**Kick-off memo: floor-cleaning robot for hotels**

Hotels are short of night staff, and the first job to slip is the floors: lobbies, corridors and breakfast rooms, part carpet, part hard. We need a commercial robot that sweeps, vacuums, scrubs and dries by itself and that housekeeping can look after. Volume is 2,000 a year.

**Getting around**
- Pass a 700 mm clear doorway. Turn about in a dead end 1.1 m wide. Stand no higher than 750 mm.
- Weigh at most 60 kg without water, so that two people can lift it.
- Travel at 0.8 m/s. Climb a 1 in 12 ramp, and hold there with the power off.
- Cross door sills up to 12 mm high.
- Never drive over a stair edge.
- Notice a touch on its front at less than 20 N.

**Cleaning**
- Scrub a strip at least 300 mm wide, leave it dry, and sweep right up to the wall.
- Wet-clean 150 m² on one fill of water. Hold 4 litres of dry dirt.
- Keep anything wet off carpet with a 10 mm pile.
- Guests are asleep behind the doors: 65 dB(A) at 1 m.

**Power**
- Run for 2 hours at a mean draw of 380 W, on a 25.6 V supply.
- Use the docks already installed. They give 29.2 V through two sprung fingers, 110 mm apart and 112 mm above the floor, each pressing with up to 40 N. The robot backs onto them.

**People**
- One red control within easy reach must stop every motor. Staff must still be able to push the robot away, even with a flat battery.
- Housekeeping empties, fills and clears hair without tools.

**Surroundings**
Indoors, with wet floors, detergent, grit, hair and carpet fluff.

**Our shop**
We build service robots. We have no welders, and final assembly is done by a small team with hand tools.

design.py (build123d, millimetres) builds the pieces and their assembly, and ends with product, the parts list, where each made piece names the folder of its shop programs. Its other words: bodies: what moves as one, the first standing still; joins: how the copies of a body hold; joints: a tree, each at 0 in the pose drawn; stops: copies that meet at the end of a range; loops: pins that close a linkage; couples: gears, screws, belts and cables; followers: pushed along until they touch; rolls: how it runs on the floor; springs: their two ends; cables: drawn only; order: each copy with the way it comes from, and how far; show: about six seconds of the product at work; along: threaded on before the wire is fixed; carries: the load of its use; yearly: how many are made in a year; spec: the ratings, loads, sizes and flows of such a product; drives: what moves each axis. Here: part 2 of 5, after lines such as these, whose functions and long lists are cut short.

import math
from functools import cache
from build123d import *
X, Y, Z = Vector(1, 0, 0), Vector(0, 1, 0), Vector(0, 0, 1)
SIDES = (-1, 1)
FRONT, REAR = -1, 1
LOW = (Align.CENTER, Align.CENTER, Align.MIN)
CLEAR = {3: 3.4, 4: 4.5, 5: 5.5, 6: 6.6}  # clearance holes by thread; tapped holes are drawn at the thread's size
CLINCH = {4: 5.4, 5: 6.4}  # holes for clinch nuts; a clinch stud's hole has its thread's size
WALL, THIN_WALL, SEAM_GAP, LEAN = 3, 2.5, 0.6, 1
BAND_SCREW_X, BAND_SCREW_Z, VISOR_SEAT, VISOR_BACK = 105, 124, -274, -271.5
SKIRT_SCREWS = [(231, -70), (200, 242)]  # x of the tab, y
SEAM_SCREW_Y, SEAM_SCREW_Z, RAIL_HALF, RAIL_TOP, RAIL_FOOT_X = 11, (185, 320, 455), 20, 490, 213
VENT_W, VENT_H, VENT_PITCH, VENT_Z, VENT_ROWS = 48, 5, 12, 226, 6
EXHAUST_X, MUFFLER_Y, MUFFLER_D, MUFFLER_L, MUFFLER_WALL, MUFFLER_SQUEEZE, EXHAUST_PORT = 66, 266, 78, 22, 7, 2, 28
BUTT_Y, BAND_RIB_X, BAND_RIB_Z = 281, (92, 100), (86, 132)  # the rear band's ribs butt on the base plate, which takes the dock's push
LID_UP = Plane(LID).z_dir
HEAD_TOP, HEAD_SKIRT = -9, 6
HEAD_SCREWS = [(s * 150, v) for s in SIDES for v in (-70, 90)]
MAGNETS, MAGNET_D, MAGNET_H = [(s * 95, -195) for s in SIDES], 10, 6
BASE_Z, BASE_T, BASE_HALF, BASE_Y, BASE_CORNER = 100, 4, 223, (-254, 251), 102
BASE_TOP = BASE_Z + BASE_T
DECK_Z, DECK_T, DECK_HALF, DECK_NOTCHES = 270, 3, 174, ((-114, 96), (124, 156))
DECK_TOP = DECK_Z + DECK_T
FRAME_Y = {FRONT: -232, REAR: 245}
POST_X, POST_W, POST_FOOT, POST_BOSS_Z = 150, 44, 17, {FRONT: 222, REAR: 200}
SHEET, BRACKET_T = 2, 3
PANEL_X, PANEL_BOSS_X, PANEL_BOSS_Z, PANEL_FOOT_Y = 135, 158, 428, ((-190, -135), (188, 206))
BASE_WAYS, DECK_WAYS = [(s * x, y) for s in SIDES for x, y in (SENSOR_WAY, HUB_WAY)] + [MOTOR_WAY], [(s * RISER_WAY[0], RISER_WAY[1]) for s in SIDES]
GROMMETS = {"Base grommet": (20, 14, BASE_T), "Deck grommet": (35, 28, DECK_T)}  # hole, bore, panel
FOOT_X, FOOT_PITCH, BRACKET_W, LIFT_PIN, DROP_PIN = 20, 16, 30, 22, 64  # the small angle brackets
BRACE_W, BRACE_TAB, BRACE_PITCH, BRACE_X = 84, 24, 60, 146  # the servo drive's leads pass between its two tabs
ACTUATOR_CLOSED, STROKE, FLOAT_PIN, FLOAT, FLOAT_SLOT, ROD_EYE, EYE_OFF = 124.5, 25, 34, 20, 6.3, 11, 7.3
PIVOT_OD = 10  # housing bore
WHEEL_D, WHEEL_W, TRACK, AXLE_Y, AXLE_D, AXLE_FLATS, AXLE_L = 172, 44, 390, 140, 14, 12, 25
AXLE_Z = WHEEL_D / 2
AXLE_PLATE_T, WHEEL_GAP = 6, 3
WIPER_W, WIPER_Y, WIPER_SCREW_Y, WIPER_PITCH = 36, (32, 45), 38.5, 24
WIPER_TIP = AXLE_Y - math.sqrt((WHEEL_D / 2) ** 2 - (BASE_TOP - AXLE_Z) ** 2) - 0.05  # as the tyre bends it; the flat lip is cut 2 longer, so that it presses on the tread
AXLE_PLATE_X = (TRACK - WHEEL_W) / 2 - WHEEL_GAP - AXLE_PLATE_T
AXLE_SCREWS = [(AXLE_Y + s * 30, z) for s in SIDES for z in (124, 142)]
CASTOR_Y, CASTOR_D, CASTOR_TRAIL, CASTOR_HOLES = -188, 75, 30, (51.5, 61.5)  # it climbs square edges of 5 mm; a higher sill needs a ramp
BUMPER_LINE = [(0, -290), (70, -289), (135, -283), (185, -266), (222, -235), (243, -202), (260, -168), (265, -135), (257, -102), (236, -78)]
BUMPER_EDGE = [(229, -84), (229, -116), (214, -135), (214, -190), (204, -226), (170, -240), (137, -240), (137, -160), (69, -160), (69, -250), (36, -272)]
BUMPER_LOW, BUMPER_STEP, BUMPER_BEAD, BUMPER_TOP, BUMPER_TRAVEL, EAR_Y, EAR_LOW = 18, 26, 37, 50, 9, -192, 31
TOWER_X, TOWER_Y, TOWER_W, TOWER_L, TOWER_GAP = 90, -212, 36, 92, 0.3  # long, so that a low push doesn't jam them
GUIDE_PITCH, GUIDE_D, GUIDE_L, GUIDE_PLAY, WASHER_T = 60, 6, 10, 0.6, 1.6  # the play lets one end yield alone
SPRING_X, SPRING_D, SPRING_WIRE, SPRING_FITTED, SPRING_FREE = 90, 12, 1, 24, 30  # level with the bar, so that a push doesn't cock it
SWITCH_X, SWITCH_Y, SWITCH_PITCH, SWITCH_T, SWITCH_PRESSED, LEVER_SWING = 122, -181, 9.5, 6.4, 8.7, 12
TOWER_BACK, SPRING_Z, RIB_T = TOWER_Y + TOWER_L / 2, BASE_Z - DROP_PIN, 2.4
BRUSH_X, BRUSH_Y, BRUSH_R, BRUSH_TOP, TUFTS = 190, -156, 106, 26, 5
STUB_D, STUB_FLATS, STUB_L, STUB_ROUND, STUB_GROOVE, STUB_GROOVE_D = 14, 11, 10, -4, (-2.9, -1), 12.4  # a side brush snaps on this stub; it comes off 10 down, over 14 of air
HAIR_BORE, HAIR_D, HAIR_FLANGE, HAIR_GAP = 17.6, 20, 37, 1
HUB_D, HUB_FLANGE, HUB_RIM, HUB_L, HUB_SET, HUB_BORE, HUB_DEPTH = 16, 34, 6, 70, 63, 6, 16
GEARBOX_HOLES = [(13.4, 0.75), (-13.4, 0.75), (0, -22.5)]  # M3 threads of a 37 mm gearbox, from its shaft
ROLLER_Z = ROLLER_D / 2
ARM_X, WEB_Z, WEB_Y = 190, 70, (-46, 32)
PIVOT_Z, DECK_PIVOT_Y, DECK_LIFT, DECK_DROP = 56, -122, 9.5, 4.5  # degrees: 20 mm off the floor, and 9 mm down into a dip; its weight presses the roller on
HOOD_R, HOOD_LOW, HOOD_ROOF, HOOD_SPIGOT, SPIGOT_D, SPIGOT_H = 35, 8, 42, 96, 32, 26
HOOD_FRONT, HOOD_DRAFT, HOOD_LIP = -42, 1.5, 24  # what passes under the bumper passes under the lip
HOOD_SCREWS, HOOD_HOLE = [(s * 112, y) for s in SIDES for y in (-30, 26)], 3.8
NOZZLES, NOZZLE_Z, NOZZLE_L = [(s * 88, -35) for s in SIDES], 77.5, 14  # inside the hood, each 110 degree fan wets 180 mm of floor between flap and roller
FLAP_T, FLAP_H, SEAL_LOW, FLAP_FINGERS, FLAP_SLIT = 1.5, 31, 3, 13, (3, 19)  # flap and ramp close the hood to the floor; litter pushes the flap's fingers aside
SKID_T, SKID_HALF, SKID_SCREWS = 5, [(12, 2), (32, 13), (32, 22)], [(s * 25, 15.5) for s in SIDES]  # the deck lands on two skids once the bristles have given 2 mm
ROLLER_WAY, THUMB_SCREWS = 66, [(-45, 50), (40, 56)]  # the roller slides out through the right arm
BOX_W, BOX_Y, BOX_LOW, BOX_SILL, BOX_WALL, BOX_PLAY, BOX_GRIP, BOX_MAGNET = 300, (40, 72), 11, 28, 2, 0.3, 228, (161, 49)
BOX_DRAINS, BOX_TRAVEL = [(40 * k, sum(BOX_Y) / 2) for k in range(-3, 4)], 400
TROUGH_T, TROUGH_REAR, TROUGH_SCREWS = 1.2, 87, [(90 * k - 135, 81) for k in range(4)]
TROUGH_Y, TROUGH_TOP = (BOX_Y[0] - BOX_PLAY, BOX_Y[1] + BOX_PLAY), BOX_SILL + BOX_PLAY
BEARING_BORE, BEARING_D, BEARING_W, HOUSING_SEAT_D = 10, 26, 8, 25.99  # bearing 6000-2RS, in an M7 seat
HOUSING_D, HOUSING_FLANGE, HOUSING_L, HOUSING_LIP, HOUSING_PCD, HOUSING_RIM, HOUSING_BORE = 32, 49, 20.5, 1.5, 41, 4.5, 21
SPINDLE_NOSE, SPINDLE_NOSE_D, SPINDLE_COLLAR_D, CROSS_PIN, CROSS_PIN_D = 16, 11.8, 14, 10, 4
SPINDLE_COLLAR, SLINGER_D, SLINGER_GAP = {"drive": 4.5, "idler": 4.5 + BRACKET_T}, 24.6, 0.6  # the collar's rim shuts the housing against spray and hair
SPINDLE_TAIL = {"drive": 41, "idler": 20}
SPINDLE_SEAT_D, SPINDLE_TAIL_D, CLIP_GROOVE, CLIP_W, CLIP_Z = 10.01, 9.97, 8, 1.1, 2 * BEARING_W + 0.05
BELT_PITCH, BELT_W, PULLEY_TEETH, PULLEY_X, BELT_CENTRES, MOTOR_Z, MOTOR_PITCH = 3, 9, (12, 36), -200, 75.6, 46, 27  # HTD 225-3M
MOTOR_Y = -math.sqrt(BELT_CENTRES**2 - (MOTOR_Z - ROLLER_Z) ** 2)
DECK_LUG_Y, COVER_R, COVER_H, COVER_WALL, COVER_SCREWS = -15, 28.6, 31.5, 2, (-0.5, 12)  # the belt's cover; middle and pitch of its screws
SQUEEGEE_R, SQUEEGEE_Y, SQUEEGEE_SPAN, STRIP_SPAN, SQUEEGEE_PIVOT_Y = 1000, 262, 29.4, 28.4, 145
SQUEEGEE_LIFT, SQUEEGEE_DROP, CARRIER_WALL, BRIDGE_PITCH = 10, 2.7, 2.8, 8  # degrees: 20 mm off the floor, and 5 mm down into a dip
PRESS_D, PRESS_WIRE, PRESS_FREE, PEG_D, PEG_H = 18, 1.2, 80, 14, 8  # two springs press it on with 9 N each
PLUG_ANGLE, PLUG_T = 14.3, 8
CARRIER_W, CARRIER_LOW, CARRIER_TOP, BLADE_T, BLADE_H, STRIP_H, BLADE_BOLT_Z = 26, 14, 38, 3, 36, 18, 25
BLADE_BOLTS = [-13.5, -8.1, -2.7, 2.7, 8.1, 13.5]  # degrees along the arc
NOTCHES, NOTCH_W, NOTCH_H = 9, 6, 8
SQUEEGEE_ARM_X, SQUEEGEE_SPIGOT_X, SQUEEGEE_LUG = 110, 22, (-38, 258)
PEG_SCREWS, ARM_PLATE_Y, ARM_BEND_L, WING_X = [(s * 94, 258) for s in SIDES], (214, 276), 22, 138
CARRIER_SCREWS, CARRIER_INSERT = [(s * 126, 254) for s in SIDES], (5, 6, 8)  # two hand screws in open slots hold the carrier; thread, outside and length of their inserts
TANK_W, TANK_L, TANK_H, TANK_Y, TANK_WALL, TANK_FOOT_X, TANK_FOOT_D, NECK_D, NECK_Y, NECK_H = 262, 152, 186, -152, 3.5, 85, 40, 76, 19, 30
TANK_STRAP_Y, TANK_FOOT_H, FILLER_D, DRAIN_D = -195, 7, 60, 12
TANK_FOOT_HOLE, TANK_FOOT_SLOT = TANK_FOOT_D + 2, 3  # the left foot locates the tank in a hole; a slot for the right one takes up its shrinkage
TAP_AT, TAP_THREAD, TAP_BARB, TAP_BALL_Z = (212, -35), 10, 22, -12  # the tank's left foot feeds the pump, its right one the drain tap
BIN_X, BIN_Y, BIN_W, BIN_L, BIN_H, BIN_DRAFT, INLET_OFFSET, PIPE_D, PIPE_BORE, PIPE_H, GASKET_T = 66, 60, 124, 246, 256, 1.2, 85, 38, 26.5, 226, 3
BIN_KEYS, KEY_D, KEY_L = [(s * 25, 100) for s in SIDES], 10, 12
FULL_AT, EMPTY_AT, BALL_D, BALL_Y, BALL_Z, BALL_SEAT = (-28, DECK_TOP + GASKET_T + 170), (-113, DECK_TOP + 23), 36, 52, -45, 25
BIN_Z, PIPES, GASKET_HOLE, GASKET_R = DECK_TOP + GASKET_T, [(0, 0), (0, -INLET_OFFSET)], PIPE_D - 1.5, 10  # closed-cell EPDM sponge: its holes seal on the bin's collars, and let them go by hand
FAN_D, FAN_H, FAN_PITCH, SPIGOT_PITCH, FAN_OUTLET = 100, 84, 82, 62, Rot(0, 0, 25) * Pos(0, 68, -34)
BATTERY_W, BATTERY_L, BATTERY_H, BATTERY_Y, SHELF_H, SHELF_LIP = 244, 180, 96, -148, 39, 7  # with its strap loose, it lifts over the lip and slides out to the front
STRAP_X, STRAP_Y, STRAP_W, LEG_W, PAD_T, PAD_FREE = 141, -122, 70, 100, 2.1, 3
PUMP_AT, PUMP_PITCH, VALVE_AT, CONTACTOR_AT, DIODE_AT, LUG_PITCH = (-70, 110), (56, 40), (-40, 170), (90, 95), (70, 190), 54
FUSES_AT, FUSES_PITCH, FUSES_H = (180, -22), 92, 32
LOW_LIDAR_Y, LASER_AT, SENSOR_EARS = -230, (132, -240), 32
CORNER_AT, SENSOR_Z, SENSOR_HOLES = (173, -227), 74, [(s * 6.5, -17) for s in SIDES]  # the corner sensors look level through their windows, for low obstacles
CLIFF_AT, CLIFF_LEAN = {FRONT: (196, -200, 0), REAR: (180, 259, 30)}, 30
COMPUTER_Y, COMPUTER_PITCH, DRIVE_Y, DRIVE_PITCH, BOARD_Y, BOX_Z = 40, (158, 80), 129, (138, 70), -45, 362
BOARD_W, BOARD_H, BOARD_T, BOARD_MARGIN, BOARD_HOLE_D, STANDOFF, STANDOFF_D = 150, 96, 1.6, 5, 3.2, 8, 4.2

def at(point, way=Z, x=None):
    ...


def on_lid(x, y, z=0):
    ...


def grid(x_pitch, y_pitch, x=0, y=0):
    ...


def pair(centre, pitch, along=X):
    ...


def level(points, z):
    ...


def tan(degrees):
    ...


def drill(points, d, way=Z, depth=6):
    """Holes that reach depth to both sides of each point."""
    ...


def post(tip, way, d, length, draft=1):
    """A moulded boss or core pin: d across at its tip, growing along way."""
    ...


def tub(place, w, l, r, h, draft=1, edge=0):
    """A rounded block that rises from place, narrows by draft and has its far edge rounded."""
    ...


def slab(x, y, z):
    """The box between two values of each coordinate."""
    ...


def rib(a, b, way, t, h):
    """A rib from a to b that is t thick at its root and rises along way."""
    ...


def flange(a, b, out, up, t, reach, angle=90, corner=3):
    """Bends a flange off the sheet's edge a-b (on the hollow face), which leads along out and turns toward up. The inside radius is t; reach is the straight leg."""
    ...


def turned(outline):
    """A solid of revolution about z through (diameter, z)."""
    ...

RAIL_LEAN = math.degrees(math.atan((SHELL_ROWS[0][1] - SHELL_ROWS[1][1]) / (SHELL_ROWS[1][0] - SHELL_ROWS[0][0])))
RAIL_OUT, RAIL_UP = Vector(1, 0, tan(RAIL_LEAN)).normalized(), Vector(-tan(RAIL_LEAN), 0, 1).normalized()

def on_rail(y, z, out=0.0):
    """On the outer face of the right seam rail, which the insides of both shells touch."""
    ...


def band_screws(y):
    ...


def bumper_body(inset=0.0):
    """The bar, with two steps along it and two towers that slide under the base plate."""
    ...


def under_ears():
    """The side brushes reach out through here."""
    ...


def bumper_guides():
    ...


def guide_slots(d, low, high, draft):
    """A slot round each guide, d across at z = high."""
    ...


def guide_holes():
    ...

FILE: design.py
def make_bumper():
    tail = BUMPER_LINE[-1]
    half = [(300, 0), (300, tail[1] - 6), *BUMPER_EDGE]
    root, low, apart = BUMPER_TOP - 1, SPRING_Z - SPRING_D / 2 - 1, SPRING_D / 2 + 1.5
    with BuildPart() as bumper:
        add(bumper_body())
        add(bumper_body(WALL), mode=Mode.SUBTRACT)
        with BuildSketch():
            Polygon(*half, *[(-x, y) for x, y in half[::-1]], align=None)
        extrude(amount=BASE_Z, dir=Z, mode=Mode.SUBTRACT)
        add(under_ears(), mode=Mode.SUBTRACT)
        # on the towers: a collar round each slot, a finger for each switch, and a seat with three ribs for each spring
        add(guide_slots(13, BASE_Z - GUIDE_L + WASHER_T + TOWER_GAP, BASE_Z - 2, 1))
        add(guide_holes(), mode=Mode.SUBTRACT)
        for s in SIDES:
            finger = SWITCH_Y + SWITCH_PRESSED + RIB_T / 2 - (BASE_Z - SWITCH_T / 2 - root) * tan(0.6) + 0.02
            add(rib((s * (TOWER_X + TOWER_W / 2 - 2), finger, root), (s * (SWITCH_X + 12), finger, root), Z, RIB_T, BASE_Z - 1 - root))
            seat = TOWER_BACK - RIB_T / 2 + (root - SPRING_Z - SPRING_D / 2) * tan(0.6)
            add(rib((s * SPRING_X - apart, seat, root), (s * SPRING_X + apart, seat, root), -Z, RIB_T, root - low))
            for dx, tip in ((-apart, low + 0.5), (0, SPRING_Z + SPRING_D / 2 + 0.3), (apart, low + 0.5)):
                add(rib((s * SPRING_X + dx, TOWER_BACK - 1.8, root), (s * SPRING_X + dx, TOWER_BACK + 5, root), -Z, 2, root - tip))
    return bumper.part


# ---------------------------------------------------------------- frame
def post_feet():
    return [(s * POST_X, y - end * POST_FOOT) for end, y in FRAME_Y.items() for s in SIDES]


def bracket_feet(places):
    return [(place * Pos(-FOOT_X, s * FOOT_PITCH / 2, BRACKET_T)).position for place in places for s in SIDES]


BUSH_X = BRACKET_T + 1.5  # from an arm's inner face to the seat of its pivot bracket
PIVOTS = [at((s * (x + BUSH_X), y, BASE_Z), -Z, X * -s) for x, y in ((ARM_X, DECK_PIVOT_Y), (SQUEEGEE_ARM_X, SQUEEGEE_PIVOT_Y)) for s in SIDES]
SPRING_SEATS = [at((s * SPRING_X, TOWER_BACK + SPRING_FITTED, BASE_Z), -Z, -Y) for s in SIDES]
RAISED = Pos(0, SQUEEGEE_PIVOT_Y, PIVOT_Z) * Rot(SQUEEGEE_LIFT, 0, 0) * Pos(0, -SQUEEGEE_PIVOT_Y, -PIVOT_Z)
DECK_LUG = at((-EYE_OFF, DECK_LUG_Y, WEB_Z + BRACKET_T), Z, X)
ARM_LUG = at((SQUEEGEE_LUG[0] - EYE_OFF, SQUEEGEE_LUG[1], CARRIER_TOP + BRACKET_T), Z, X)
LUGS = [DECK_LUG, RAISED * ARM_LUG]
ROD_ENDS = [(place * Pos(EYE_OFF, 0, FLOAT_PIN)).position for place in LUGS]
SQUEEGEE_TOP_Y = ROD_ENDS[1].Y - math.sqrt(ACTUATOR_CLOSED**2 - (DECK_Z - DROP_PIN - ROD_ENDS[1].Z) ** 2)
LIFT_HEADS = [at((-6, DECK_LUG_Y, DECK_Z), -Z, X), at((SQUEEGEE_LUG[0] - 6, SQUEEGEE_TOP_Y, DECK_Z), -Z, X)]
LOW_PEGS = [RAISED * Pos(*p, CARRIER_TOP + BRACKET_T) for p in PEG_SCREWS]
TOP_PEGS = [at((peg.position.X, peg.position.Y - 0.6, BASE_Z), -Z) for peg in LOW_PEGS]
PRESS_FITTED = BASE_Z - LOW_PEGS[0].position.Z - (PRESS_D / 2 - 0.6) * tan(SQUEEGEE_LIFT)
GEARMOTORS = [at((s * BRUSH_X, BRUSH_Y, BASE_TOP), -Z, X) for s in SIDES]
GEARBOX_SCREWS = [(place * Pos(*p, BASE_T)).position for place in GEARMOTORS for p in GEARBOX_HOLES]
SWITCH_SCREWS = [p for s in SIDES for p in pair((s * SWITCH_X, SWITCH_Y), SWITCH_PITCH)]
WIPER_SCREWS = [p for s in SIDES for p in pair((s * TRACK / 2, WIPER_SCREW_Y), WIPER_PITCH)]
LASERS = [at((s * LASER_AT[0], LASER_AT[1], BASE_Z), -Z, X) for s in SIDES]
CORNERS = [at((s * CORNER_AT[0], CORNER_AT[1], BASE_Z), -Z, X) for s in SIDES]
CLIFFS = [Pos(s * x, y, BASE_Z) * Rot(0, 0, -s * end * turn) * at((0, 0, 0), -Z, X * -end) for end, (x, y, turn) in CLIFF_AT.items() for s in SIDES]
SENSOR_SCREWS = [(place * Pos(s * SENSOR_EARS / 2, 0, 3)).position for place in LASERS for s in SIDES] + [(place * Pos(*p, 3)).position for place in CORNERS + CLIFFS for p in SENSOR_HOLES]
LOW_LIDAR_SCREWS = pair((0, LOW_LIDAR_Y - 8), 66)
UNIT_SCREWS = grid(*PUMP_PITCH, *PUMP_AT) + pair(VALVE_AT, LUG_PITCH, Y) + pair(CONTACTOR_AT, LUG_PITCH) + pair(DIODE_AT, LUG_PITCH) + pair(FUSES_AT, FUSES_PITCH, Y)
RAIL_FEET, BRACE_SCREWS = grid(2 * RAIL_FOOT_X, RAIL_HALF), grid(2 * BRACE_X, BRACE_PITCH, 0, AXLE_Y)
RAIL_HEADS = level(grid(2 * (PANEL_X + 2 * SHEET), RAIL_HALF), RAIL_TOP + 16)
STRAP_SCREWS, TRAY_SCREWS = pair((0, STRAP_Y), 2 * STRAP_X), grid(2 * STRAP_X, LEG_W - 14, 0, STRAP_Y)
INLETS = [(s * BIN_X, BIN_Y + s * INLET_OFFSET) for s in SIDES]
OUTLETS = [(s * BIN_X, BIN_Y) for s in SIDES]
FAN_SCREWS = [p for centre in OUTLETS for p in grid(FAN_PITCH, FAN_PITCH, *centre)]
SPIGOT_SCREWS = [p for centre in INLETS for p in pair(centre, SPIGOT_PITCH, Y)]
EXHAUSTS = pair((0, MUFFLER_Y, VENT_Z), 2 * EXHAUST_X)
EXHAUST_SCREWS = [p for centre in EXHAUSTS for p in pair(centre, SPIGOT_PITCH)]
BINS = [Pos(s * BIN_X, BIN_Y, BIN_Z) * Rot(0, 0, 90 + 90 * s) for s in SIDES]
KEYS = [place * at(p, -Z) for place, p in zip(BINS, BIN_KEYS)]
PANEL_FEET = [(s * (PANEL_X + 18), y) for s in SIDES for tab in PANEL_FOOT_Y for y in tab]
TANK_STRAP_Z = DECK_TOP + TANK_H + 17


def make_base_plate():
    edge, (front, rear) = AXLE_PLATE_X - 2 * BASE_T, BASE_Y
    well = (AXLE_Y - WHEEL_D / 2 - 8, AXLE_Y + WHEEL_D / 2 + 5)
    wing = SKIRT_SCREWS[1][0] - 2 * BASE_T
    half = [(BASE_HALF, front), (BASE_HALF, well[0]), (edge, well[0]), (edge, well[1]), (wing, well[1]), (wing, rear)]
    reach = BAND_SCREW_Z + 10 - BASE_TOP - BASE_T
    with BuildPart() as plate:
        with BuildSketch(Plane.XY.offset(BASE_Z)) as outline:
            Polygon(*half, *[(-x, y) for x, y in half[::-1]], align=None)
            fillet(outline.vertices().group_by(Axis.Y)[0], BASE_CORNER)
            fillet([v for v in outline.vertices() if abs(abs(v.X) - edge) < 0.01], 12)
            with Locations((0, -10)):
                RectangleRounded(256, 102, 12, mode=Mode.SUBTRACT)  # the brush deck rises into it
            with Locations(*[(peg.position.X, rear) for peg in TOP_PEGS]):
                RectangleRounded(PRESS_D + 6, 2 * (BUTT_Y - rear), 3)  # these seat the squeegee's springs and back the rear band
            with Locations(*pair((0, rear), 2 * (CLIFF_AT[REAR][0] - 10))):
                RectangleRounded(28, 24, 5)  # seats of the rear cliff sensors
            with Locations((-12, rear)):
                RectangleRounded(136, 92, 12, mode=Mode.SUBTRACT)  # squeegee hose and actuator
        extrude(amount=BASE_T)
        for s in SIDES:
            flange((s * edge, AXLE_Y - 42, BASE_TOP), (s * edge, AXLE_Y + 42, BASE_TOP), X * s, Z, BASE_T, 44, corner=6)
            flange((s * BAND_SCREW_X - 12, front, BASE_TOP), (s * BAND_SCREW_X + 12, front, BASE_TOP), -Y, Z, BASE_T, reach)
            for (x, y), width in zip(SKIRT_SCREWS, (36, 18)):
                flange((s * (x - 2 * BASE_T), y - width / 2, BASE_TOP), (s * (x - 2 * BASE_T), y + width / 2, BASE_TOP), X * s, Z, BASE_T, reach)
        drill([(s * AXLE_PLATE_X, y, z) for s in SIDES for y, z in AXLE_SCREWS], CLEAR[6], X)
        drill([(s * x, y, BAND_SCREW_Z) for s in SIDES for x, y in SKIRT_SCREWS], CLINCH[5], X)
        drill(band_screws(front - BASE_T), 4, Y)
        for d, points in ((2, SWITCH_SCREWS), (3, SENSOR_SCREWS + LOW_LIDAR_SCREWS), (CLEAR[3], GEARBOX_SCREWS), (4, bracket_feet(PIVOTS + SPRING_SEATS) + UNIT_SCREWS + STRAP_SCREWS + TRAY_SCREWS),
                          (4, RAIL_FEET + WIPER_SCREWS + [peg.position for peg in TOP_PEGS]),
                          (5, bumper_guides()), (CLEAR[5], post_feet()), (6, grid(*CASTOR_HOLES, 0, CASTOR_Y)), (13, pair((0, BRUSH_Y), 2 * BRUSH_X)),
                          (TAP_THREAD + 0.3, [TAP_AT]), (GROMMETS["Base grommet"][0], BASE_WAYS)):
            drill(level(points, BASE_Z), d)
    return plate.part


def make_post():
    t, height, half = SHEET, DECK_Z - BASE_TOP, POST_W / 2 - 2 * SHEET
    with BuildPart() as column:
        add(slab((-half, half), (0, t), (2 * t, height - 2 * t)))
        for s in SIDES:
            flange((s * half, t, 12), (s * half, t, height - 12), X * s, Y, t, 12)
            z = height / 2 + s * (height / 2 - 2 * t)
            flange((-half, t, z), (half, t, z), Z * s, Y, t, 23)
        drill([(0, POST_FOOT, 0), (0, POST_FOOT, height)], CLINCH[5], Z, 3)
        drill([(0, 0, z - BASE_TOP) for z in (BAND_SCREW_Z, POST_BOSS_Z[REAR])], CLINCH[5], Y, 3)
        drill([(0, 0, POST_BOSS_Z[FRONT] - BASE_TOP)], CLEAR[6], Y, 3)
    return column.part


def make_brace():
    """A shear web from the right axle's four screws up to the deck: it holds the upper half fore and aft. y = 0 is the axle."""
    t, x, top = BRACKET_T, AXLE_PLATE_X - BASE_T - BRACKET_T, DECK_Z - 2 * BRACKET_T
    with BuildPart() as brace:
        with BuildSketch(Plane.YZ.offset(x)) as web:
            with Locations((0, top)):
                Rectangle(BRACE_W, top - AXLE_SCREWS[0][1] + 10, align=(Align.CENTER, Align.MAX))
            fillet(web.vertices().group_by(Axis.Y)[0], 4)
        extrude(amount=t)
        for y in (-BRACE_PITCH / 2, BRACE_PITCH / 2):
            flange((x, y - BRACE_TAB / 2, top), (x, y + BRACE_TAB / 2, top), Z, -X, t, x - t - BRACE_X + 8)
        drill([(x, y - AXLE_Y, z) for y, z in AXLE_SCREWS], CLEAR[6], X, 3)
        drill(pair((BRACE_X, 0, DECK_Z), BRACE_PITCH, Y), CLINCH[5], Z, 3)
    return brace.part


def make_seam_rail():
    """A channel behind the right side seam. It closes the gap, and ties both shells to the base plate and to the side panel."""
    t, half, rise = SHEET, RAIL_HALF, 2 * SHEET * RAIL_OUT.Z
    low, high = on_rail(0, BASE_TOP + 2 * t + rise, -t), on_rail(0, RAIL_TOP, -t)
    foot, arm = low - RAIL_OUT * t, high - RAIL_OUT * t
    with BuildPart() as rail:
        with BuildSketch(Plane((low + high) / 2, x_dir=Y, z_dir=RAIL_OUT)):
            Rectangle(2 * half, (high - low).length)
        extrude(amount=t)
        for s in SIDES:
            flange(low + RAIL_UP * 12 + Y * s * half, high - RAIL_UP * 12 + Y * s * half, Y * s, -RAIL_OUT, t, 10)
        flange(low - Y * half, low + Y * half, -RAIL_UP, -RAIL_OUT, t, foot.X - RAIL_FOOT_X + 8, 90 + RAIL_LEAN)
        knee = Vector(PANEL_X + SHEET + 2 * t, 0, arm.Z + 2 * t)
        flange(high - Y * half, high + Y * half, RAIL_UP, -RAIL_OUT, t, arm.X - knee.X, 90 - RAIL_LEAN, corner=0)
        flange(knee - Y * half, knee + Y * half, -X, Z, t, 18)
        drill([on_rail(s * SEAM_SCREW_Y, z) for s in SIDES for z in SEAM_SCREW_Z], CLINCH[4], RAIL_OUT, 3)
        drill(level(RAIL_FEET[2:], BASE_TOP), CLEAR[4], Z, 3)
        drill(RAIL_HEADS[2:], CLEAR[4], X, 3)
    return rail.part


def make_upper_deck():
    knee = MUFFLER_Y - 2 * DECK_T
    with BuildPart() as deck:
        with BuildSketch(Plane.XY.offset(DECK_Z)):
            with Locations((0, sum(FRAME_Y.values()) / 2)):
                RectangleRounded(2 * DECK_HALF, FRAME_Y[REAR] - FRAME_Y[FRONT], 8)
            for first, last in DECK_NOTCHES:  # the looms pass here
                with Locations(*pair((0, (first + last) / 2), 2 * DECK_HALF)):
                    RectangleRounded(2 * (DECK_HALF - PANEL_X - SHEET), last - first, 8, mode=Mode.SUBTRACT)
            with Locations(*pair((0, knee), 2 * EXHAUST_X)):
                Rectangle(MUFFLER_D, 30, align=(Align.CENTER, Align.MAX))
            with Locations((TANK_FOOT_X, TANK_Y)):
                SlotCenterToCenter(TANK_FOOT_SLOT, TANK_FOOT_HOLE, mode=Mode.SUBTRACT)
        extrude(amount=DECK_T)
        for p in EXHAUSTS:  # each tab carries an exhaust hose's spigot and its muffler
            flange(*pair((p.X, knee, DECK_Z), MUFFLER_D), Y, -Z, DECK_T, DECK_Z - DECK_T - VENT_Z + MUFFLER_D / 2, corner=30)
        drill(EXHAUSTS, EXHAUST_PORT, Y)
        drill(EXHAUST_SCREWS, 4, Y)
        drill([place.position for place in KEYS], KEY_D + 3, Z, KEY_L)
        for d, points in ((4, FAN_SCREWS + SPIGOT_SCREWS + bracket_feet(LIFT_HEADS)), (CLINCH[5], PANEL_FEET), (CLEAR[5], post_feet() + BRACE_SCREWS),
                          (PIPE_D + 1, INLETS + OUTLETS), (TANK_FOOT_HOLE, [(-TANK_FOOT_X, TANK_Y)]), (GROMMETS["Deck grommet"][0], DECK_WAYS)):
            drill(level(points, DECK_Z), d)
    return deck.part


def panel_place(side, y):
    """On the outside of a side panel: z out of it, y up."""
    return at((side * (PANEL_X + SHEET), y, BOX_Z), X * side, Y * side)


COMPUTER, SERVO_DRIVE, BOARD_SEAT = panel_place(-1, COMPUTER_Y), panel_place(1, DRIVE_Y), panel_place(1, BOARD_Y)
BOARD_HOLES = grid(BOARD_W - 2 * BOARD_MARGIN, BOARD_H - 2 * BOARD_MARGIN) + [(0, s * 28) for s in SIDES]


def side_panel(s, mounts, level_switch):
    """A closed wall between the tanks and the electronics."""
    t, x, low = SHEET, s * (PANEL_X + SHEET), DECK_TOP + 2 * SHEET
    front, rear = FRAME_Y[FRONT] + 2 * t, FRAME_Y[REAR] - 2 * t
    top = [on_lid(x, v, HEAD_TOP - WALL - 2 * t) for v in (-90, 110)]
    with BuildPart() as panel:
        with BuildSketch(Plane.YZ.offset(x)):
            Polygon((front, low), (rear, low), (rear, PANEL_BOSS_Z + 24), (top[1].Y, top[1].Z), (top[0].Y, top[0].Z), (-210, 492), (front, PANEL_BOSS_Z + 24), align=None)
            with Locations((-71, 489)):  # the leads cross here, ahead of the bins
                SlotOverall(58, 20, rotation=90, mode=Mode.SUBTRACT)
        extrude(amount=t, dir=X * -s)
        for first, last in PANEL_FOOT_Y:
            flange((x, first - 9, low), (x, last + 9, low), -Z, X * s, t, 25)
        flange(*top, LID_UP, X * s, t, 21)
        for end, y in ((FRONT, front), (REAR, rear)):
            flange((x, y, PANEL_BOSS_Z - 20), (x, y, PANEL_BOSS_Z + 20), Y * end, X * s, t, 30)
            drill([(s * PANEL_BOSS_X, FRAME_Y[end], PANEL_BOSS_Z)], CLEAR[6] if end == FRONT else CLINCH[5], Y, 3)
        drill([p for p in level(PANEL_FEET, DECK_TOP) if p.X * s > 0], CLEAR[5], Z, 3)
        drill([on_lid(*p, HEAD_TOP - WALL) for p in HEAD_SCREWS if p[0] * s > 0], CLINCH[4], LID_UP, 3)
        with BuildSketch(Plane.YZ.offset(x)):  # the strap is set down on the tank
            with Locations((TANK_STRAP_Y, TANK_STRAP_Z)):
                SlotCenterToCenter(5, CLEAR[4], rotation=90)
        extrude(amount=t, dir=X * -s, mode=Mode.SUBTRACT)
        drill([p for p in RAIL_HEADS if p.X * s > 0], CLINCH[4], X, 5)
        drill([(x, *level_switch)], 18.3, X, 3)
        for place, points, d in mounts:
            drill([(place * Pos(*p, 0)).position for p in points], d, X, 3)
    return panel.part


def make_left_panel():
    return side_panel(-1, [(COMPUTER, grid(*COMPUTER_PITCH), CLINCH[4])], EMPTY_AT)


def make_right_panel():
    return side_panel(1, [(SERVO_DRIVE, grid(*DRIVE_PITCH), CLINCH[4]), (BOARD_SEAT, BOARD_HOLES, STANDOFF_D)], FULL_AT)


def make_axle_plate():
    """About the axle, with y up."""
    top = AXLE_SCREWS[1][1] + 10 - AXLE_Z
    with BuildPart() as plate:
        with BuildSketch() as outline:
            Polygon((-20, -20), (20, -20), (42, 20), (42, top), (-42, top), (-42, 20), align=None)
            fillet(outline.vertices(), 8)
        extrude(amount=AXLE_PLATE_T)
        with BuildSketch():  # the axle's flats take the motor's torque
            Circle(AXLE_D / 2 + 0.1)
            Rectangle(2 * AXLE_D, AXLE_FLATS + 0.2, mode=Mode.INTERSECT)
        extrude(amount=AXLE_PLATE_T, mode=Mode.SUBTRACT)
        drill([(y - AXLE_Y, z - AXLE_Z, 3) for y, z in AXLE_SCREWS], 6)
    return plate.part


def wiper_piece(rear):
    with BuildPart() as strip:
        add(slab((-WIPER_W / 2, WIPER_W / 2), (WIPER_Y[0], rear), (0, SHEET)))
        drill(pair((0, WIPER_SCREW_Y), WIPER_PITCH), CLEAR[4])
    return strip.part


def make_tyre_wiper():
    """A rubber lip on the base plate, across the tread."""
    return wiper_piece(WIPER_TIP)


def make_wiper_strip():
    """Clamps the lip, and keeps the water on it from running inward."""
    return wiper_piece(WIPER_Y[1])


def angle_bracket(pin_z, pin_d, slot=0.0):
    """Its seat faces +x at x = 0; its foot lies on z = 0."""
    t, half = BRACKET_T, BRACKET_W / 2
    with BuildPart() as bracket:
        with BuildSketch() as foot:
            with Locations((-2 * t, 0)):
                Rectangle(FOOT_X + 3, BRACKET_W, align=(Align.MAX, Align.CENTER))
            fillet(foot.vertices().group_by(Axis.X)[0], 3)
        extrude(amount=t)
        flange((-2 * t, -half, t), (-2 * t, half, t), X, Z, t, pin_z + pin_d + 3 - 2 * t, corner=8)
        drill(pair((-FOOT_X, 0), FOOT_PITCH, Y), CLEAR[4])
        if slot:
            with BuildSketch(Plane.YZ):
                with Locations((0, pin_z - slot / 2)):
                    SlotOverall(slot + pin_d, FLOAT_SLOT, rotation=90)
            extrude(amount=t, dir=-X, mode=Mode.SUBTRACT)
        else:
            drill([(0, 0, pin_z)], pin_d, X)
    return bracket.part


def make_pivot_bracket():
    return angle_bracket(BASE_Z - PIVOT_Z, PIVOT_OD)


def make_lift_bracket():
    return angle_bracket(LIFT_PIN, 5)


def make_drop_bracket():
    return angle_bracket(DROP_PIN, 5)


def make_float_bracket():
    return angle_bracket(FLOAT_PIN, 6, FLOAT)


def make_battery_tray():
    """A stool that lifts the battery over the flat lidar and the front band."""
    t, half, side = SHEET, BATTERY_L / 2 + 0.5 - SHEET, BATTERY_W / 2 - 2 * SHEET
    front, rear = STRAP_Y - LEG_W / 2, STRAP_Y + LEG_W / 2
    with BuildPart() as tray:
        add(slab((-side, side), (BATTERY_Y - half, BATTERY_Y + half), (SHELF_H - t, SHELF_H)))
        for s in SIDES:
            flange((8 - side, BATTERY_Y + s * half, SHELF_H), (side - 8, BATTERY_Y + s * half, SHELF_H), Y * s, Z, t, SHELF_LIP - t + 0.2)
            flange((s * side, front, SHELF_H - t), (s * side, rear, SHELF_H - t), X * s, -Z, t, SHELF_H - 4 * t, corner=0)
            flange((s * BATTERY_W / 2, front, 2 * t), (s * BATTERY_W / 2, rear, 2 * t), -Z, X * s, t, STRAP_X + 9 - BATTERY_W / 2 - t)
        drill(STRAP_SCREWS + TRAY_SCREWS, CLEAR[4])
    return tray.part


STRAP_H = SHELF_H - SHEET + BATTERY_H + PAD_T


def make_battery_strap():
    t, half, edge = SHEET, BATTERY_W / 2 + 0.5, STRAP_W / 2
    with BuildPart() as strap:
        add(slab((t - half, half - t), (-edge, edge), (STRAP_H, STRAP_H + t)))
        for s in SIDES:
            flange((s * (half - t), -edge, STRAP_H), (s * (half - t), edge, STRAP_H), X * s, -Z, t, STRAP_H - 3 * t, corner=0)
            flange((s * (half + t), -edge, 2 * t), (s * (half + t), edge, 2 * t), -Z, X * s, t, STRAP_X + 9 - half - 2 * t)
        drill(pair((0, 0), 2 * STRAP_X), CLEAR[4])
    return strap.part


def make_tank_strap():
    t, half = SHEET, PANEL_X - 2 * SHEET
    with BuildPart() as strap:
        add(slab((-half, half), (-12, 12), (0, t)))
        for s in SIDES:
            flange((s * half, -12, t), (s * half, 12, t), X * s, Z, t, 21)
        drill(pair((0, 0, TANK_STRAP_Z - DECK_TOP - TANK_H), 2 * PANEL_X), CLINCH[4], X, 3)
    return strap.part


# ---------------------------------------------------------------- brush deck and side brushes
def housing_holes():
    return [(HOUSING_PCD / 2 * math.sin(k * math.tau / 3), HOUSING_PCD / 2 * math.cos(k * math.tau / 3)) for k in range(3)]


BELT_LINE = at((-ARM_X - BRACKET_T, MOTOR_Y / 2, (MOTOR_Z + ROLLER_Z) / 2), -X, (0, -MOTOR_Y, ROLLER_Z - MOTOR_Z))  # on the left arm, midway between the pulleys


def cover_screws(z):
    return [(BELT_LINE * Pos(p)).position for p in pair((COVER_SCREWS[0], 0, z), COVER_SCREWS[1])]


def belt_cover_body(inset=0.0):
    with BuildPart() as cover:
        with BuildSketch(Plane.XY.offset(-inset)):
            SlotCenterToCenter(BELT_CENTRES, 2 * (COVER_R - inset))
            floor = Plane(BELT_LINE).to_local_coords(Vector(0, 0, HOOD_LOW + inset))
            with Locations(Location((floor.X, floor.Y), math.degrees(math.asin((ROLLER_Z - MOTOR_Z) / BELT_CENTRES)))):  # flat toward the floor
                Rectangle(80, 20, align=(Align.CENTER, Align.MIN), mode=Mode.SUBTRACT)
        extrude(amount=COVER_H, taper=1)
        fillet(cover.faces().sort_by(Axis.Z)[-1].edges(), 3 - inset)
        with BuildSketch(Plane.XY.offset(BRACKET_T * (1 - inset / COVER_WALL))):  # a well for its screws, between the belt's runs
            with Locations((COVER_SCREWS[0], 0)):
                SlotCenterToCenter(COVER_SCREWS[1], 7 + 2 * inset)
        extrude(amount=COVER_H + 2, taper=-1, mode=Mode.SUBTRACT)
    return cover.part.moved(BELT_LINE)


def cover_gap():
    """The bearing housing's flange fills this notch in the cover's rim."""
    return tub(at((-ARM_X, 0, HOOD_LOW), -X, Y), 28, 8, 1, BRACKET_T + HOUSING_RIM + 0.5)


def make_belt_cover():
    with BuildPart() as cover:
        add(belt_cover_body())
        add(belt_cover_body(COVER_WALL), mode=Mode.SUBTRACT)
        add(cover_gap(), mode=Mode.SUBTRACT)
        drill(cover_screws(0), CLEAR[3], X, 4)
    return cover.part

def make_deck_frame():
    t, top, nose, (ahead, back) = BRACKET_T, WEB_Z - BRACKET_T - 1, DECK_PIVOT_Y - 11, WEB_Y
    front = [(nose, top), (nose, PIVOT_Z - 8), (MOTOR_Y - 18, 25), (MOTOR_Y + 15, 25)]
    arms = {-1: (ahead, [(back, top), *front, (-28, 10), (back, 10)]), 1: (-56, [(49, top), *front, (-42, 14), (0, 14), (0, 46), (49, 46)])}
    with BuildPart() as frame:
        add([slab((t - ARM_X, ARM_X - t), WEB_Y, (WEB_Z, WEB_Z + t)), slab((ARM_X - 27, ARM_X - t), (arms[1][0], 0), (WEB_Z, WEB_Z + t))])
        flange((12 - ARM_X, back, WEB_Z), (ARM_X - 12, back, WEB_Z), Y, -Z, t, 11)
        flange((120 - ARM_X, ahead, WEB_Z), (ARM_X - 30, ahead, WEB_Z), -Y, -Z, t, 11)
        for s, (start, outline) in arms.items():
            flange((s * (ARM_X - t), start, WEB_Z), (s * (ARM_X - t), back, WEB_Z), X * s, -Z, t, 2, corner=0)
            with BuildSketch(Plane.YZ.offset(s * ARM_X)) as arm:
                Polygon(*outline, align=None)
                fillet([v for v in arm.vertices() if v.X < 0 or (v.Y < 20 and s < 0) or v.X > back + 1], 7)
            extrude(amount=t, dir=X * s)
            drill([(s * ARM_X, DECK_PIVOT_Y, PIVOT_Z)], 6, X, 4)
        with BuildSketch(Plane.YZ.offset(ARM_X)):
            with Locations((0, ROLLER_Z - 15)):
                SlotCenterToCenter(30, ROLLER_WAY, rotation=90)
        extrude(amount=t, dir=X, mode=Mode.SUBTRACT)
        drill([(ARM_X, *p) for p in THUMB_SCREWS], 5, X, 4)
        drill([(-ARM_X, 0, ROLLER_Z)], HOUSING_D + 0.3, X, 4)
        drill([(-ARM_X, y, ROLLER_Z + z) for y, z in housing_holes()], 3, X, 4)
        drill(cover_screws(0) + [(-ARM_X, *p) for p in SKID_SCREWS], 3, X, 4)
        with BuildSketch(Plane.YZ.offset(-ARM_X)):  # the motor slides to tighten the belt
            with Locations(*grid(MOTOR_PITCH, MOTOR_PITCH, MOTOR_Y, MOTOR_Z)):
                SlotCenterToCenter(2, CLEAR[4])
            with Locations((MOTOR_Y, MOTOR_Z)):
                Circle(11)
        extrude(amount=t, dir=-X, mode=Mode.SUBTRACT)
        for d, points in ((HOOD_HOLE, HOOD_SCREWS), (4, bracket_feet([DECK_LUG])), (6, NOZZLES), (SPIGOT_D + 2, [(-BIN_X, 0)])):
            drill(level(points, WEB_Z), d)
    return frame.part


def make_idler_plate():
    """Carries the roller's idle bearing and shuts the right arm; two thumb screws free it. x runs to the rear and y up."""
    with BuildPart() as plate:
        with BuildSketch() as outline:
            Polygon((-57, 68), (-57, 32), (-38, 10), (36, 10), (36, 45), (50, 45), (50, 68), align=None)
            fillet(outline.vertices(), 4)
        extrude(amount=BRACKET_T)
        drill([(0, ROLLER_Z)], HOUSING_D + 0.3)
        drill([(y, ROLLER_Z + z) for y, z in housing_holes()] + SKID_SCREWS, 3)
        drill(THUMB_SCREWS, 5.3)
    return plate.part


def make_skid():
    """Closes an end of the hood, and lifts the deck over a trim. x runs to the rear and y up."""
    with BuildPart() as skid:
        with BuildSketch() as outline:
            Polygon(*SKID_HALF, *[(-x, y) for x, y in SKID_HALF[::-1]], align=None)
            fillet(outline.vertices(), 3)
            with Locations((0, ROLLER_Z)):
                Circle(HOUSING_PCD / 2 + 2.5, mode=Mode.SUBTRACT)
        extrude(amount=SKID_T)
        drill(SKID_SCREWS, CLEAR[3])
    return skid.part


def hood_front(z):
    return HOOD_FRONT - (WEB_Z - z) * tan(HOOD_DRAFT)


def hood_arch(inset, half):
    """The hood's tunnel: round behind the roller, and square ahead of it, where the nozzles spray. Its walls spread toward the floor."""
    r, low, lean = HOOD_R + THIN_WALL - inset, HOOD_LOW - inset, math.radians(3)
    y, z, top = r * math.cos(lean), ROLLER_Z + r * math.sin(lean), ROLLER_Z + r
    with BuildPart() as arch:
        with BuildSketch(Plane.YZ) as section:
            with BuildLine():
                RadiusArc((0, top), (y, z), r)
                Polyline((y, z), (y + (z - low) * math.tan(lean), low), (hood_front(low) + inset, low), (hood_front(top) + inset, top), (0, top))
            make_face()
            fillet(section.vertices().group_by(Axis.Y)[-1].sort_by(Axis.X)[0], 3.2 - inset)
        extrude(amount=half, both=True)
    return arch.part


def box_bay(out, half):
    """All under the hood's roof behind the roller, grown by out. The roof slopes so that the debris box passes the tyre."""
    rear, knee = TROUGH_Y[1] + out * tan(22.5), HOOD_ROOF - TROUGH_TOP
    with BuildPart() as bay:
        with BuildSketch(Plane.YZ):
            Polygon((20, 0), (TROUGH_REAR, 0), (TROUGH_REAR, TROUGH_TOP + out), (rear, TROUGH_TOP + out), (rear - knee, HOOD_ROOF + out), (20, HOOD_ROOF + out), align=None)
        extrude(amount=half, both=True)
    return bay.part


def spigot_bore(mouth):
    return post(Vector(mouth) + Z, -Z, SPIGOT_D - 2 * WALL, 45, 0.7)


def hood_mouths():
    """Litter comes in through the first, and grit flies through the second into the debris box."""
    return [slab((-ARM_X, ARM_X), (2 * HOOD_FRONT, 0), (0, HOOD_LIP)), tub(Pos(0, 35, 0), BOX_W + 7, 50, 2, HOOD_ROOF)]


def make_brush_hood():
    half = BOX_W / 2
    with BuildPart() as roof:
        add(box_bay(THIN_WALL, half + THIN_WALL))
        add([rib((x, 24, TROUGH_TOP), (x, y - 2, TROUGH_TOP), Z, 2.1, 21) for x, y in TROUGH_SCREWS])
        add([post(p, -Z, 7, 14) for p in level(TROUGH_SCREWS, TROUGH_TOP + 14.5)])
        add(box_bay(0, ARM_X), mode=Mode.SUBTRACT)
        add(rib((-half - 0.87, BOX_Y[0], HOOD_ROOF + 1), (-half - 0.87, BOX_Y[1], HOOD_ROOF + 1), -Z, THIN_WALL, HOOD_ROOF - BOX_LOW) & box_bay(1, ARM_X))  # the debris box stops here
        add(tub(Pos(*BOX_MAGNET, HOOD_ROOF) * Pos(-3, 0), 24, 18, 3, THIN_WALL))
        add(post((*BOX_MAGNET, HOOD_ROOF + MAGNET_H + 2), -Z, 14, MAGNET_H + 1))
    with BuildPart() as hood:
        add(hood_arch(0, ARM_X - 2))
        add(hood_mouths(), mode=Mode.SUBTRACT)
        add(roof.part)
        add(post((-BIN_X, 0, HOOD_SPIGOT), -Z, SPIGOT_D - 1, 42, 0.7))
        add([post(p, -Z, 7, 17) for p in level(HOOD_SCREWS, WEB_Z)])
        add(hood_arch(THIN_WALL, ARM_X), mode=Mode.SUBTRACT)
        add([post(p, Z, 6.6, 11) for p in level(HOOD_SCREWS, WEB_Z - 12.5) if p.Y < 0])
        add(spigot_bore((-BIN_X, 0, HOOD_SPIGOT)), mode=Mode.SUBTRACT)
        add([post(p, Z, 2.55, 12, 0.6) for p in level(HOOD_SCREWS, WEB_Z - 10.8)], mode=Mode.SUBTRACT)
        add([post(p, -Z, 2.55, 13, 0.6) for p in level(TROUGH_SCREWS, TROUGH_TOP + 12.5)], mode=Mode.SUBTRACT)
        drill(level(NOZZLES, WEB_Z), CLEAR[6])
        drill([(*BOX_MAGNET, HOOD_ROOF)], MAGNET_D + 0.1, Z, MAGNET_H)
    return hood.part


FLAP_L = 2 * (ARM_X - 3)
FLAP_SLITS = [FLAP_L * (k / FLAP_FINGERS - 0.5) for k in range(1, FLAP_FINGERS)]


def make_hood_flap():
    with BuildPart() as flap:
        with BuildSketch():
            Rectangle(FLAP_L, FLAP_H, align=(Align.CENTER, Align.MIN))
            with Locations(*[(x, 0) for x in FLAP_SLITS]):
                Rectangle(*FLAP_SLIT, align=(Align.CENTER, Align.MIN), mode=Mode.SUBTRACT)
        extrude(amount=FLAP_T)
    return flap.part


def make_box_trough():
    """Screwed under the hood's roof. The debris box slides in it, and it carries the ramp and takes what strikes there."""
    t, half, (front, rear) = TROUGH_T, BOX_W / 2 - 0.5, TROUGH_Y
    with BuildPart() as trough:
        with BuildSketch(Plane.XY.offset(BOX_LOW - t)):
            with Locations((0, (front + rear) / 2)):
                Rectangle(2 * half, rear - front - 2 * t)
            with Locations(*BOX_DRAINS):
                SlotOverall(24, 10, mode=Mode.SUBTRACT)
        extrude(amount=t)
        flange(*pair((0, front + t, BOX_LOW), 2 * half), -Y, Z, t, BOX_SILL - BOX_LOW - t)
        flange(*pair((0, rear - t, BOX_LOW), 2 * half), Y, Z, t, TROUGH_TOP - BOX_LOW - 3 * t, corner=0)
        flange(*pair((0, rear + t, TROUGH_TOP - 2 * t), 2 * half), Z, Y, t, TROUGH_REAR - rear - 2 * t)
        drill(level(TROUGH_SCREWS, TROUGH_TOP), HOOD_HOLE)
    return trough.part


RAMP_L, RAMP_BACK = BOX_W - 8, TROUGH_Y[0] - TROUGH_T
RAMP = [(RAMP_BACK - ahead, z) for ahead, z in ((0, BOX_SILL), (2, BOX_SILL), (14, SEAL_LOW), (12.3, SEAL_LOW), (1.5, 25), (1.5, 18), (0, 18))]


def make_ramp():
    """A soft lip that leads the grit from the floor up over the debris box's sill."""
    with BuildPart() as ramp:
        with BuildSketch(Plane.YZ):
            Polygon(*RAMP, align=None)
        extrude(amount=RAMP_L / 2, both=True)
    return ramp.part


BOX_TOP = HOOD_ROOF - BOX_PLAY


def box_body(inset=0.0):
    return tub(Pos(0, sum(BOX_Y) / 2, BOX_TOP + inset) * Rot(180, 0, 0), BOX_W - 2 * inset, BOX_Y[1] - BOX_Y[0] - 2 * inset, 5 - inset, BOX_TOP - BOX_LOW, 1, 3 - inset)


def box_mouth():
    """All over the sill but the right end wall, which shuts the hood."""
    over = slab((-BOX_W, BOX_W), (20, TROUGH_REAR), (BOX_SILL, WEB_Z))
    return over.cut(box_bay(-BOX_PLAY, BOX_W) & tub(Pos(BOX_W - 7, sum(BOX_Y) / 2, BOX_SILL - 1), BOX_W, 80, 5, 20, 3))


def make_debris_box():
    """Catches the grit that the suction doesn't lift into the dust bin. With the deck down it is drawn out by its tongue, straight through the right skirt's arch; a magnet keeps it in."""
    tongue, down = BOX_Y[0] + 6, Rot(180, 0, 0)
    with BuildPart() as box:
        add(box_body())
        add(box_mouth(), mode=Mode.SUBTRACT)
        add(tub(Pos(*BOX_MAGNET, BOX_TOP) * Pos(-4, 0) * down, 26, 17, 3, BOX_WALL))
        add(post((*BOX_MAGNET, BOX_TOP - MAGNET_H - 2), Z, 14, MAGNET_H + 1))
        add(tub(Pos((BOX_MAGNET[0] + BOX_GRIP) / 2, tongue, BOX_TOP) * down, BOX_GRIP - BOX_MAGNET[0], 10, 3, BOX_WALL))
        add(rib((BOX_W / 2 - 3, tongue, BOX_TOP - 1), (BOX_GRIP - 2, tongue, BOX_TOP - 1), -Z, 1.6, 13))
        add(box_body(BOX_WALL), mode=Mode.SUBTRACT)
        drill(level(BOX_DRAINS, BOX_LOW), 3, Z, 4)
        drill([(*BOX_MAGNET, BOX_TOP)], MAGNET_D + 0.1, Z, MAGNET_H)
    return box.part


def make_bearing_housing():
    """Seats two bearings 6000; z = 0 is its inner end. Its lip keeps them, and the roller, from moving outward."""
    rim, lip = HOUSING_L - HOUSING_RIM, HOUSING_L - HOUSING_LIP
    with BuildPart() as housing:
        add(turned([(HOUSING_SEAT_D, 0.5), (HOUSING_SEAT_D + 1, 0), (HOUSING_D - 1, 0), (HOUSING_D, 0.5), (HOUSING_D, rim), (HOUSING_FLANGE, rim), (HOUSING_FLANGE, HOUSING_L - 0.5),
                    (HOUSING_FLANGE - 1, HOUSING_L), (HOUSING_BORE, HOUSING_L), (HOUSING_BORE, lip), (HOUSING_SEAT_D, lip)]))
        drill(level(housing_holes(), HOUSING_L), CLEAR[3])
    return housing.part


def spindle_outline(kind):
    """From the nose, which enters the roller, to the tail; z = 0 is the bearings' shoulder."""
    tail, collar = SPINDLE_TAIL[kind], -SPINDLE_COLLAR[kind]
    nose = collar - SPINDLE_NOSE
    return [(SPINDLE_NOSE_D - 2, nose), (SPINDLE_NOSE_D, nose + 1), (SPINDLE_NOSE_D, collar), (SLINGER_D, collar), (SLINGER_D, -SLINGER_GAP), (SPINDLE_COLLAR_D, -SLINGER_GAP), (SPINDLE_COLLAR_D, 0),
            (SPINDLE_SEAT_D, 0), (SPINDLE_SEAT_D, CLIP_Z), (CLIP_GROOVE, CLIP_Z), (CLIP_GROOVE, CLIP_Z + CLIP_W), (SPINDLE_TAIL_D, CLIP_Z + CLIP_W), (SPINDLE_TAIL_D, tail - 0.5), (SPINDLE_TAIL_D - 1, tail)]


def spindle(kind):
    outline = spindle_outline(kind)
    with BuildPart() as shaft:
        add(turned([(0, outline[0][1]), *outline, (0, outline[-1][1])]))
        if kind == "drive":
            drill([(0, 0, -CROSS_PIN)], CROSS_PIN_D, X, 10)
    return shaft.part


def make_drive_spindle():
    return spindle("drive")


def make_idler_spindle():
    return spindle("idler")


def make_hair_sleeve():
    """Stands still round a side brush's hub, from the base plate down; two heads of the gear motor's screws sit in its flange, and the hub's set screw goes in through its side."""
    length = BASE_Z - BRUSH_TOP - HUB_RIM - HAIR_GAP
    with BuildPart() as tube:
        add(turned([(HAIR_BORE, 0), (HAIR_FLANGE, 0), (HAIR_FLANGE, SHEET), (HAIR_D, SHEET), (HAIR_D, length), (HAIR_BORE, length)]))
        drill(GEARBOX_HOLES[:2], 6.6)
        drill([(0, HAIR_D / 2, BASE_Z - BRUSH_TOP - HUB_SET)], 7, Y, 4)
    return tube.part


def stub_flats(low, high, play=0.0):
    """What two flats take off a side brush's stub; they turn the brush."""
    return [slab((-STUB_D, STUB_D), (s * (STUB_FLATS + play) / 2, s * STUB_D), (low, high)) for s in SIDES]


def make_brush_hub():
    """Its flange lies on z = 0; the gear motor's D shaft enters at the top, and the brush snaps on the stub below."""
    low, high = STUB_GROOVE
    with BuildPart() as hub:
        add(turned([(0, -STUB_L), (STUB_D - 1.4, -STUB_L), (STUB_D, 0.7 - STUB_L), (STUB_D, low), (STUB_GROOVE_D, low), (STUB_GROOVE_D, high), (STUB_D, high), (STUB_D, 0),
                    (HUB_FLANGE, 0), (HUB_FLANGE, HUB_RIM), (HUB_D, HUB_RIM), (HUB_D, HUB_L - 0.5), (HUB_D - 1, HUB_L), (0, HUB_L)]))
        add(stub_flats(-STUB_L, STUB_ROUND), mode=Mode.SUBTRACT)
        drill([(0, 0, HUB_L)], HUB_BORE, Z, HUB_DEPTH)
        drill([(0, -HUB_D / 2, HUB_SET)], 4, Y, HUB_D / 2)
    return hub.part


# ---------------------------------------------------------------- squeegee
ARC = Pos(0, SQUEEGEE_Y - SQUEEGEE_R, 0)
SQUEEGEE_SPIGOT = (SQUEEGEE_SPIGOT_X, SQUEEGEE_Y)


def blade_bolts(offset):
    """Along the arc, offset from its middle line; z points to the rear."""
    return [ARC * Rot(0, 0, a) * at((0, SQUEEGEE_R + offset, BLADE_BOLT_Z), Y) for a in BLADE_BOLTS]


def carrier_body(inset=0.0):
    with BuildPart() as channel:
        with BuildSketch(Plane.XY.offset(CARRIER_LOW - inset)):
            SlotArc(CenterArc((0, SQUEEGEE_Y - SQUEEGEE_R), SQUEEGEE_R, 90 - SQUEEGEE_SPAN / 2, SQUEEGEE_SPAN, mode=Mode.PRIVATE), CARRIER_W + 0.2 - 2 * inset)
        extrude(amount=CARRIER_TOP - CARRIER_LOW, dir=Z, taper=0.6)
        add(post((*SQUEEGEE_SPIGOT, CARRIER_TOP + 28 + inset), -Z, CARRIER_W - 2 - 2 * inset, 33 + inset, 0.6))
    return channel.part


def carrier_moulding():
    with BuildPart() as moulding:
        add(carrier_body())
        add(carrier_body(CARRIER_WALL), mode=Mode.SUBTRACT)
        _, d, depth = CARRIER_INSERT
        add([post(p, Z, d + 5, depth + 1) for p in level(CARRIER_SCREWS, CARRIER_TOP - depth - 3)])
        drill(level(CARRIER_SCREWS, CARRIER_TOP), d, Z, depth + 0.5)
        bridge = rib(*pair((0, SQUEEGEE_R, CARRIER_TOP - 2), CARRIER_W - 3, Y), -Z, 2, CARRIER_TOP - BLADE_BOLT_Z + 3)
        with Locations(*[ARC * Rot(0, 0, a) * Pos(s * BRIDGE_PITCH / 2, 0) for a in BLADE_BOLTS for s in SIDES]):  # two bridges take each blade screw's clamp
            add(bridge)
    return moulding.part


def make_squeegee_carrier():
    with BuildPart() as carrier:
        add(carrier_moulding())
        with Locations(*blade_bolts(0)):
            Hole(CLEAR[4] / 2, CARRIER_W)
    return carrier.part


def bow(offset, t, z, span, hole=CLEAR[4]):
    """A strip that is bent along the squeegee's arc; offset is that of its hollow face."""
    with BuildPart() as strip:
        with BuildSketch(Plane(ARC * Rot(0, 0, 90 - span / 2) * Location(Plane.XZ))):
            with Locations((SQUEEGEE_R + offset, z[0])):
                Rectangle(t, z[1] - z[0], align=(Align.MIN, Align.MIN))
        revolve(axis=Axis(ARC.position, Z), revolution_arc=span)
        with Locations(*blade_bolts(offset)):
            Hole(hole / 2, 2 * t)
    return strip.part


STRIP_Z = (BLADE_BOLT_Z - STRIP_H / 2, BLADE_BOLT_Z + STRIP_H / 2)
BOWS = {"front blade": (-CARRIER_W / 2 - BLADE_T, BLADE_T, (0, BLADE_H), SQUEEGEE_SPAN), "rear blade": (CARRIER_W / 2, BLADE_T, (0, BLADE_H), SQUEEGEE_SPAN),
        "front strip": (-CARRIER_W / 2 - BLADE_T - SHEET, SHEET, STRIP_Z, STRIP_SPAN), "rear strip": (CARRIER_W / 2 + BLADE_T, SHEET, STRIP_Z, STRIP_SPAN)}
NOTCH_ANGLES = [(k - (NOTCHES - 1) / 2) * SQUEEGEE_SPAN / (NOTCHES + 1) for k in range(NOTCHES)]


def make_front_blade():
    with BuildPart() as blade:
        add(bow(*BOWS["front blade"]))
        with Locations(*[ARC * Rot(0, 0, a) * Pos(0, SQUEEGEE_R - CARRIER_W / 2, 0) for a in NOTCH_ANGLES]):  # the water comes in here
            Box(NOTCH_W, 12, 2 * NOTCH_H, mode=Mode.SUBTRACT)
    return blade.part


def make_rear_blade():
    return bow(*BOWS["rear blade"])


def make_front_strip():
    return bow(*BOWS["front strip"], CLINCH[4])


def make_rear_strip():
    return bow(*BOWS["rear strip"])


PLUG_HALF = [(CARRIER_W / 2, 0), (CARRIER_W / 2, CARRIER_LOW), (CARRIER_W / 2 - CARRIER_WALL + 0.1, CARRIER_LOW), (CARRIER_W / 2 - CARRIER_WALL - 0.1, CARRIER_TOP - CARRIER_WALL - 0.2)]
PLUG_OUTLINE = PLUG_HALF + [(-x, y) for x, y in PLUG_HALF[::-1]]


def make_end_plug():
    """Closes the suction chamber between the blades' tips."""
    with BuildPart() as plug:
        with BuildSketch():
            Polygon(*PLUG_OUTLINE, align=None)
        extrude(amount=PLUG_T)
    return plug.part


def make_squeegee_spring():
    """The room that its coils take with the squeegee raised."""
    with BuildPart() as spring:
        Cylinder(PRESS_D / 2, PRESS_FITTED, align=LOW)
        Hole(PRESS_D / 2 - PRESS_WIRE)
    return spring.part


def make_squeegee_arm():
    """With its two hand screws eased, the carrier slides out of it to the rear."""
    t, top, (front, rear) = BRACKET_T, CARRIER_TOP + BRACKET_T, ARM_PLATE_Y
    edge, nose, low, heel = SQUEEGEE_ARM_X - t, SQUEEGEE_PIVOT_Y - 11, CARRIER_TOP + 2 * BRACKET_T + 1, front + ARM_BEND_L
    with BuildPart() as arm:
        with BuildSketch(Plane.XY.offset(CARRIER_TOP)):
            with Locations((0, rear)):
                Rectangle(2 * edge, rear - front, align=(Align.CENTER, Align.MAX))
                RectangleRounded(2 * WING_X, rear - heel - t, 5, align=(Align.CENTER, Align.MAX))
            for d, (x, y) in [(CARRIER_W, SQUEEGEE_SPIGOT), *((CLEAR[5], p) for p in CARRIER_SCREWS)]:
                with Locations((x, rear)):
                    SlotCenterToCenter(2 * (rear - y), d, rotation=90, mode=Mode.SUBTRACT)
        extrude(amount=t)
        for s in SIDES:
            flange((s * edge, front, top), (s * edge, heel, top), X * s, Z, t, 2, corner=0)
            with BuildSketch(Plane.YZ.offset(s * SQUEEGEE_ARM_X)) as side:
                Polygon((nose, low), (heel, low), (heel, PIVOT_Z + 6), (nose, PIVOT_Z + 11), align=None)
                fillet([v for v in side.vertices() if v.X < front or v.Y > PIVOT_Z], 6)
            extrude(amount=t, dir=X * s)
            drill([(s * SQUEEGEE_ARM_X, SQUEEGEE_PIVOT_Y, PIVOT_Z)], 6, X, 4)
        drill(level(PEG_SCREWS + bracket_feet([ARM_LUG]), top), 4)
    return arm.part


# ---------------------------------------------------------------- tanks
def tank_body(inset=0.0):
    size = (TANK_W - 2 * inset, TANK_L - 2 * inset, 24 - inset, TANK_H / 2 - inset, 1.5, 14 - inset)
    with BuildPart() as tank:
        add([tub(Pos(0, 0, TANK_H / 2) * Rot(turn, 0, 0), *size) for turn in (0, 180)])
        for tip, way, d, length in [((0, NECK_Y, TANK_H + NECK_H - inset), -Z, NECK_D, NECK_H + 2)] + [((s * TANK_FOOT_X, 0, inset - TANK_FOOT_H), Z, TANK_FOOT_D, TANK_FOOT_H + 2) for s in SIDES]:
            with BuildPart() as boss:
                add(post(tip, way, d - 2 * inset, length, 3))
                fillet(boss.edges().filter_by(GeomType.CIRCLE).sort_by(SortBy.RADIUS)[0], 5 - inset)
        fillet([e for e in tank.edges().filter_by(GeomType.CIRCLE) if e.is_closed and abs(abs(e.center().Z - TANK_H / 2) - TANK_H / 2 + inset) < 0.01], 0.6 + inset)
    return tank.part


def make_clean_tank():
    with BuildPart() as tank:
        add(tank_body())
        add(tank_body(TANK_WALL), mode=Mode.SUBTRACT)
        drill([(0, NECK_Y, TANK_H + NECK_H)], FILLER_D)
        drill(pair((0, 0, -TANK_FOOT_H), 2 * TANK_FOOT_X), DRAIN_D)
    return tank.part
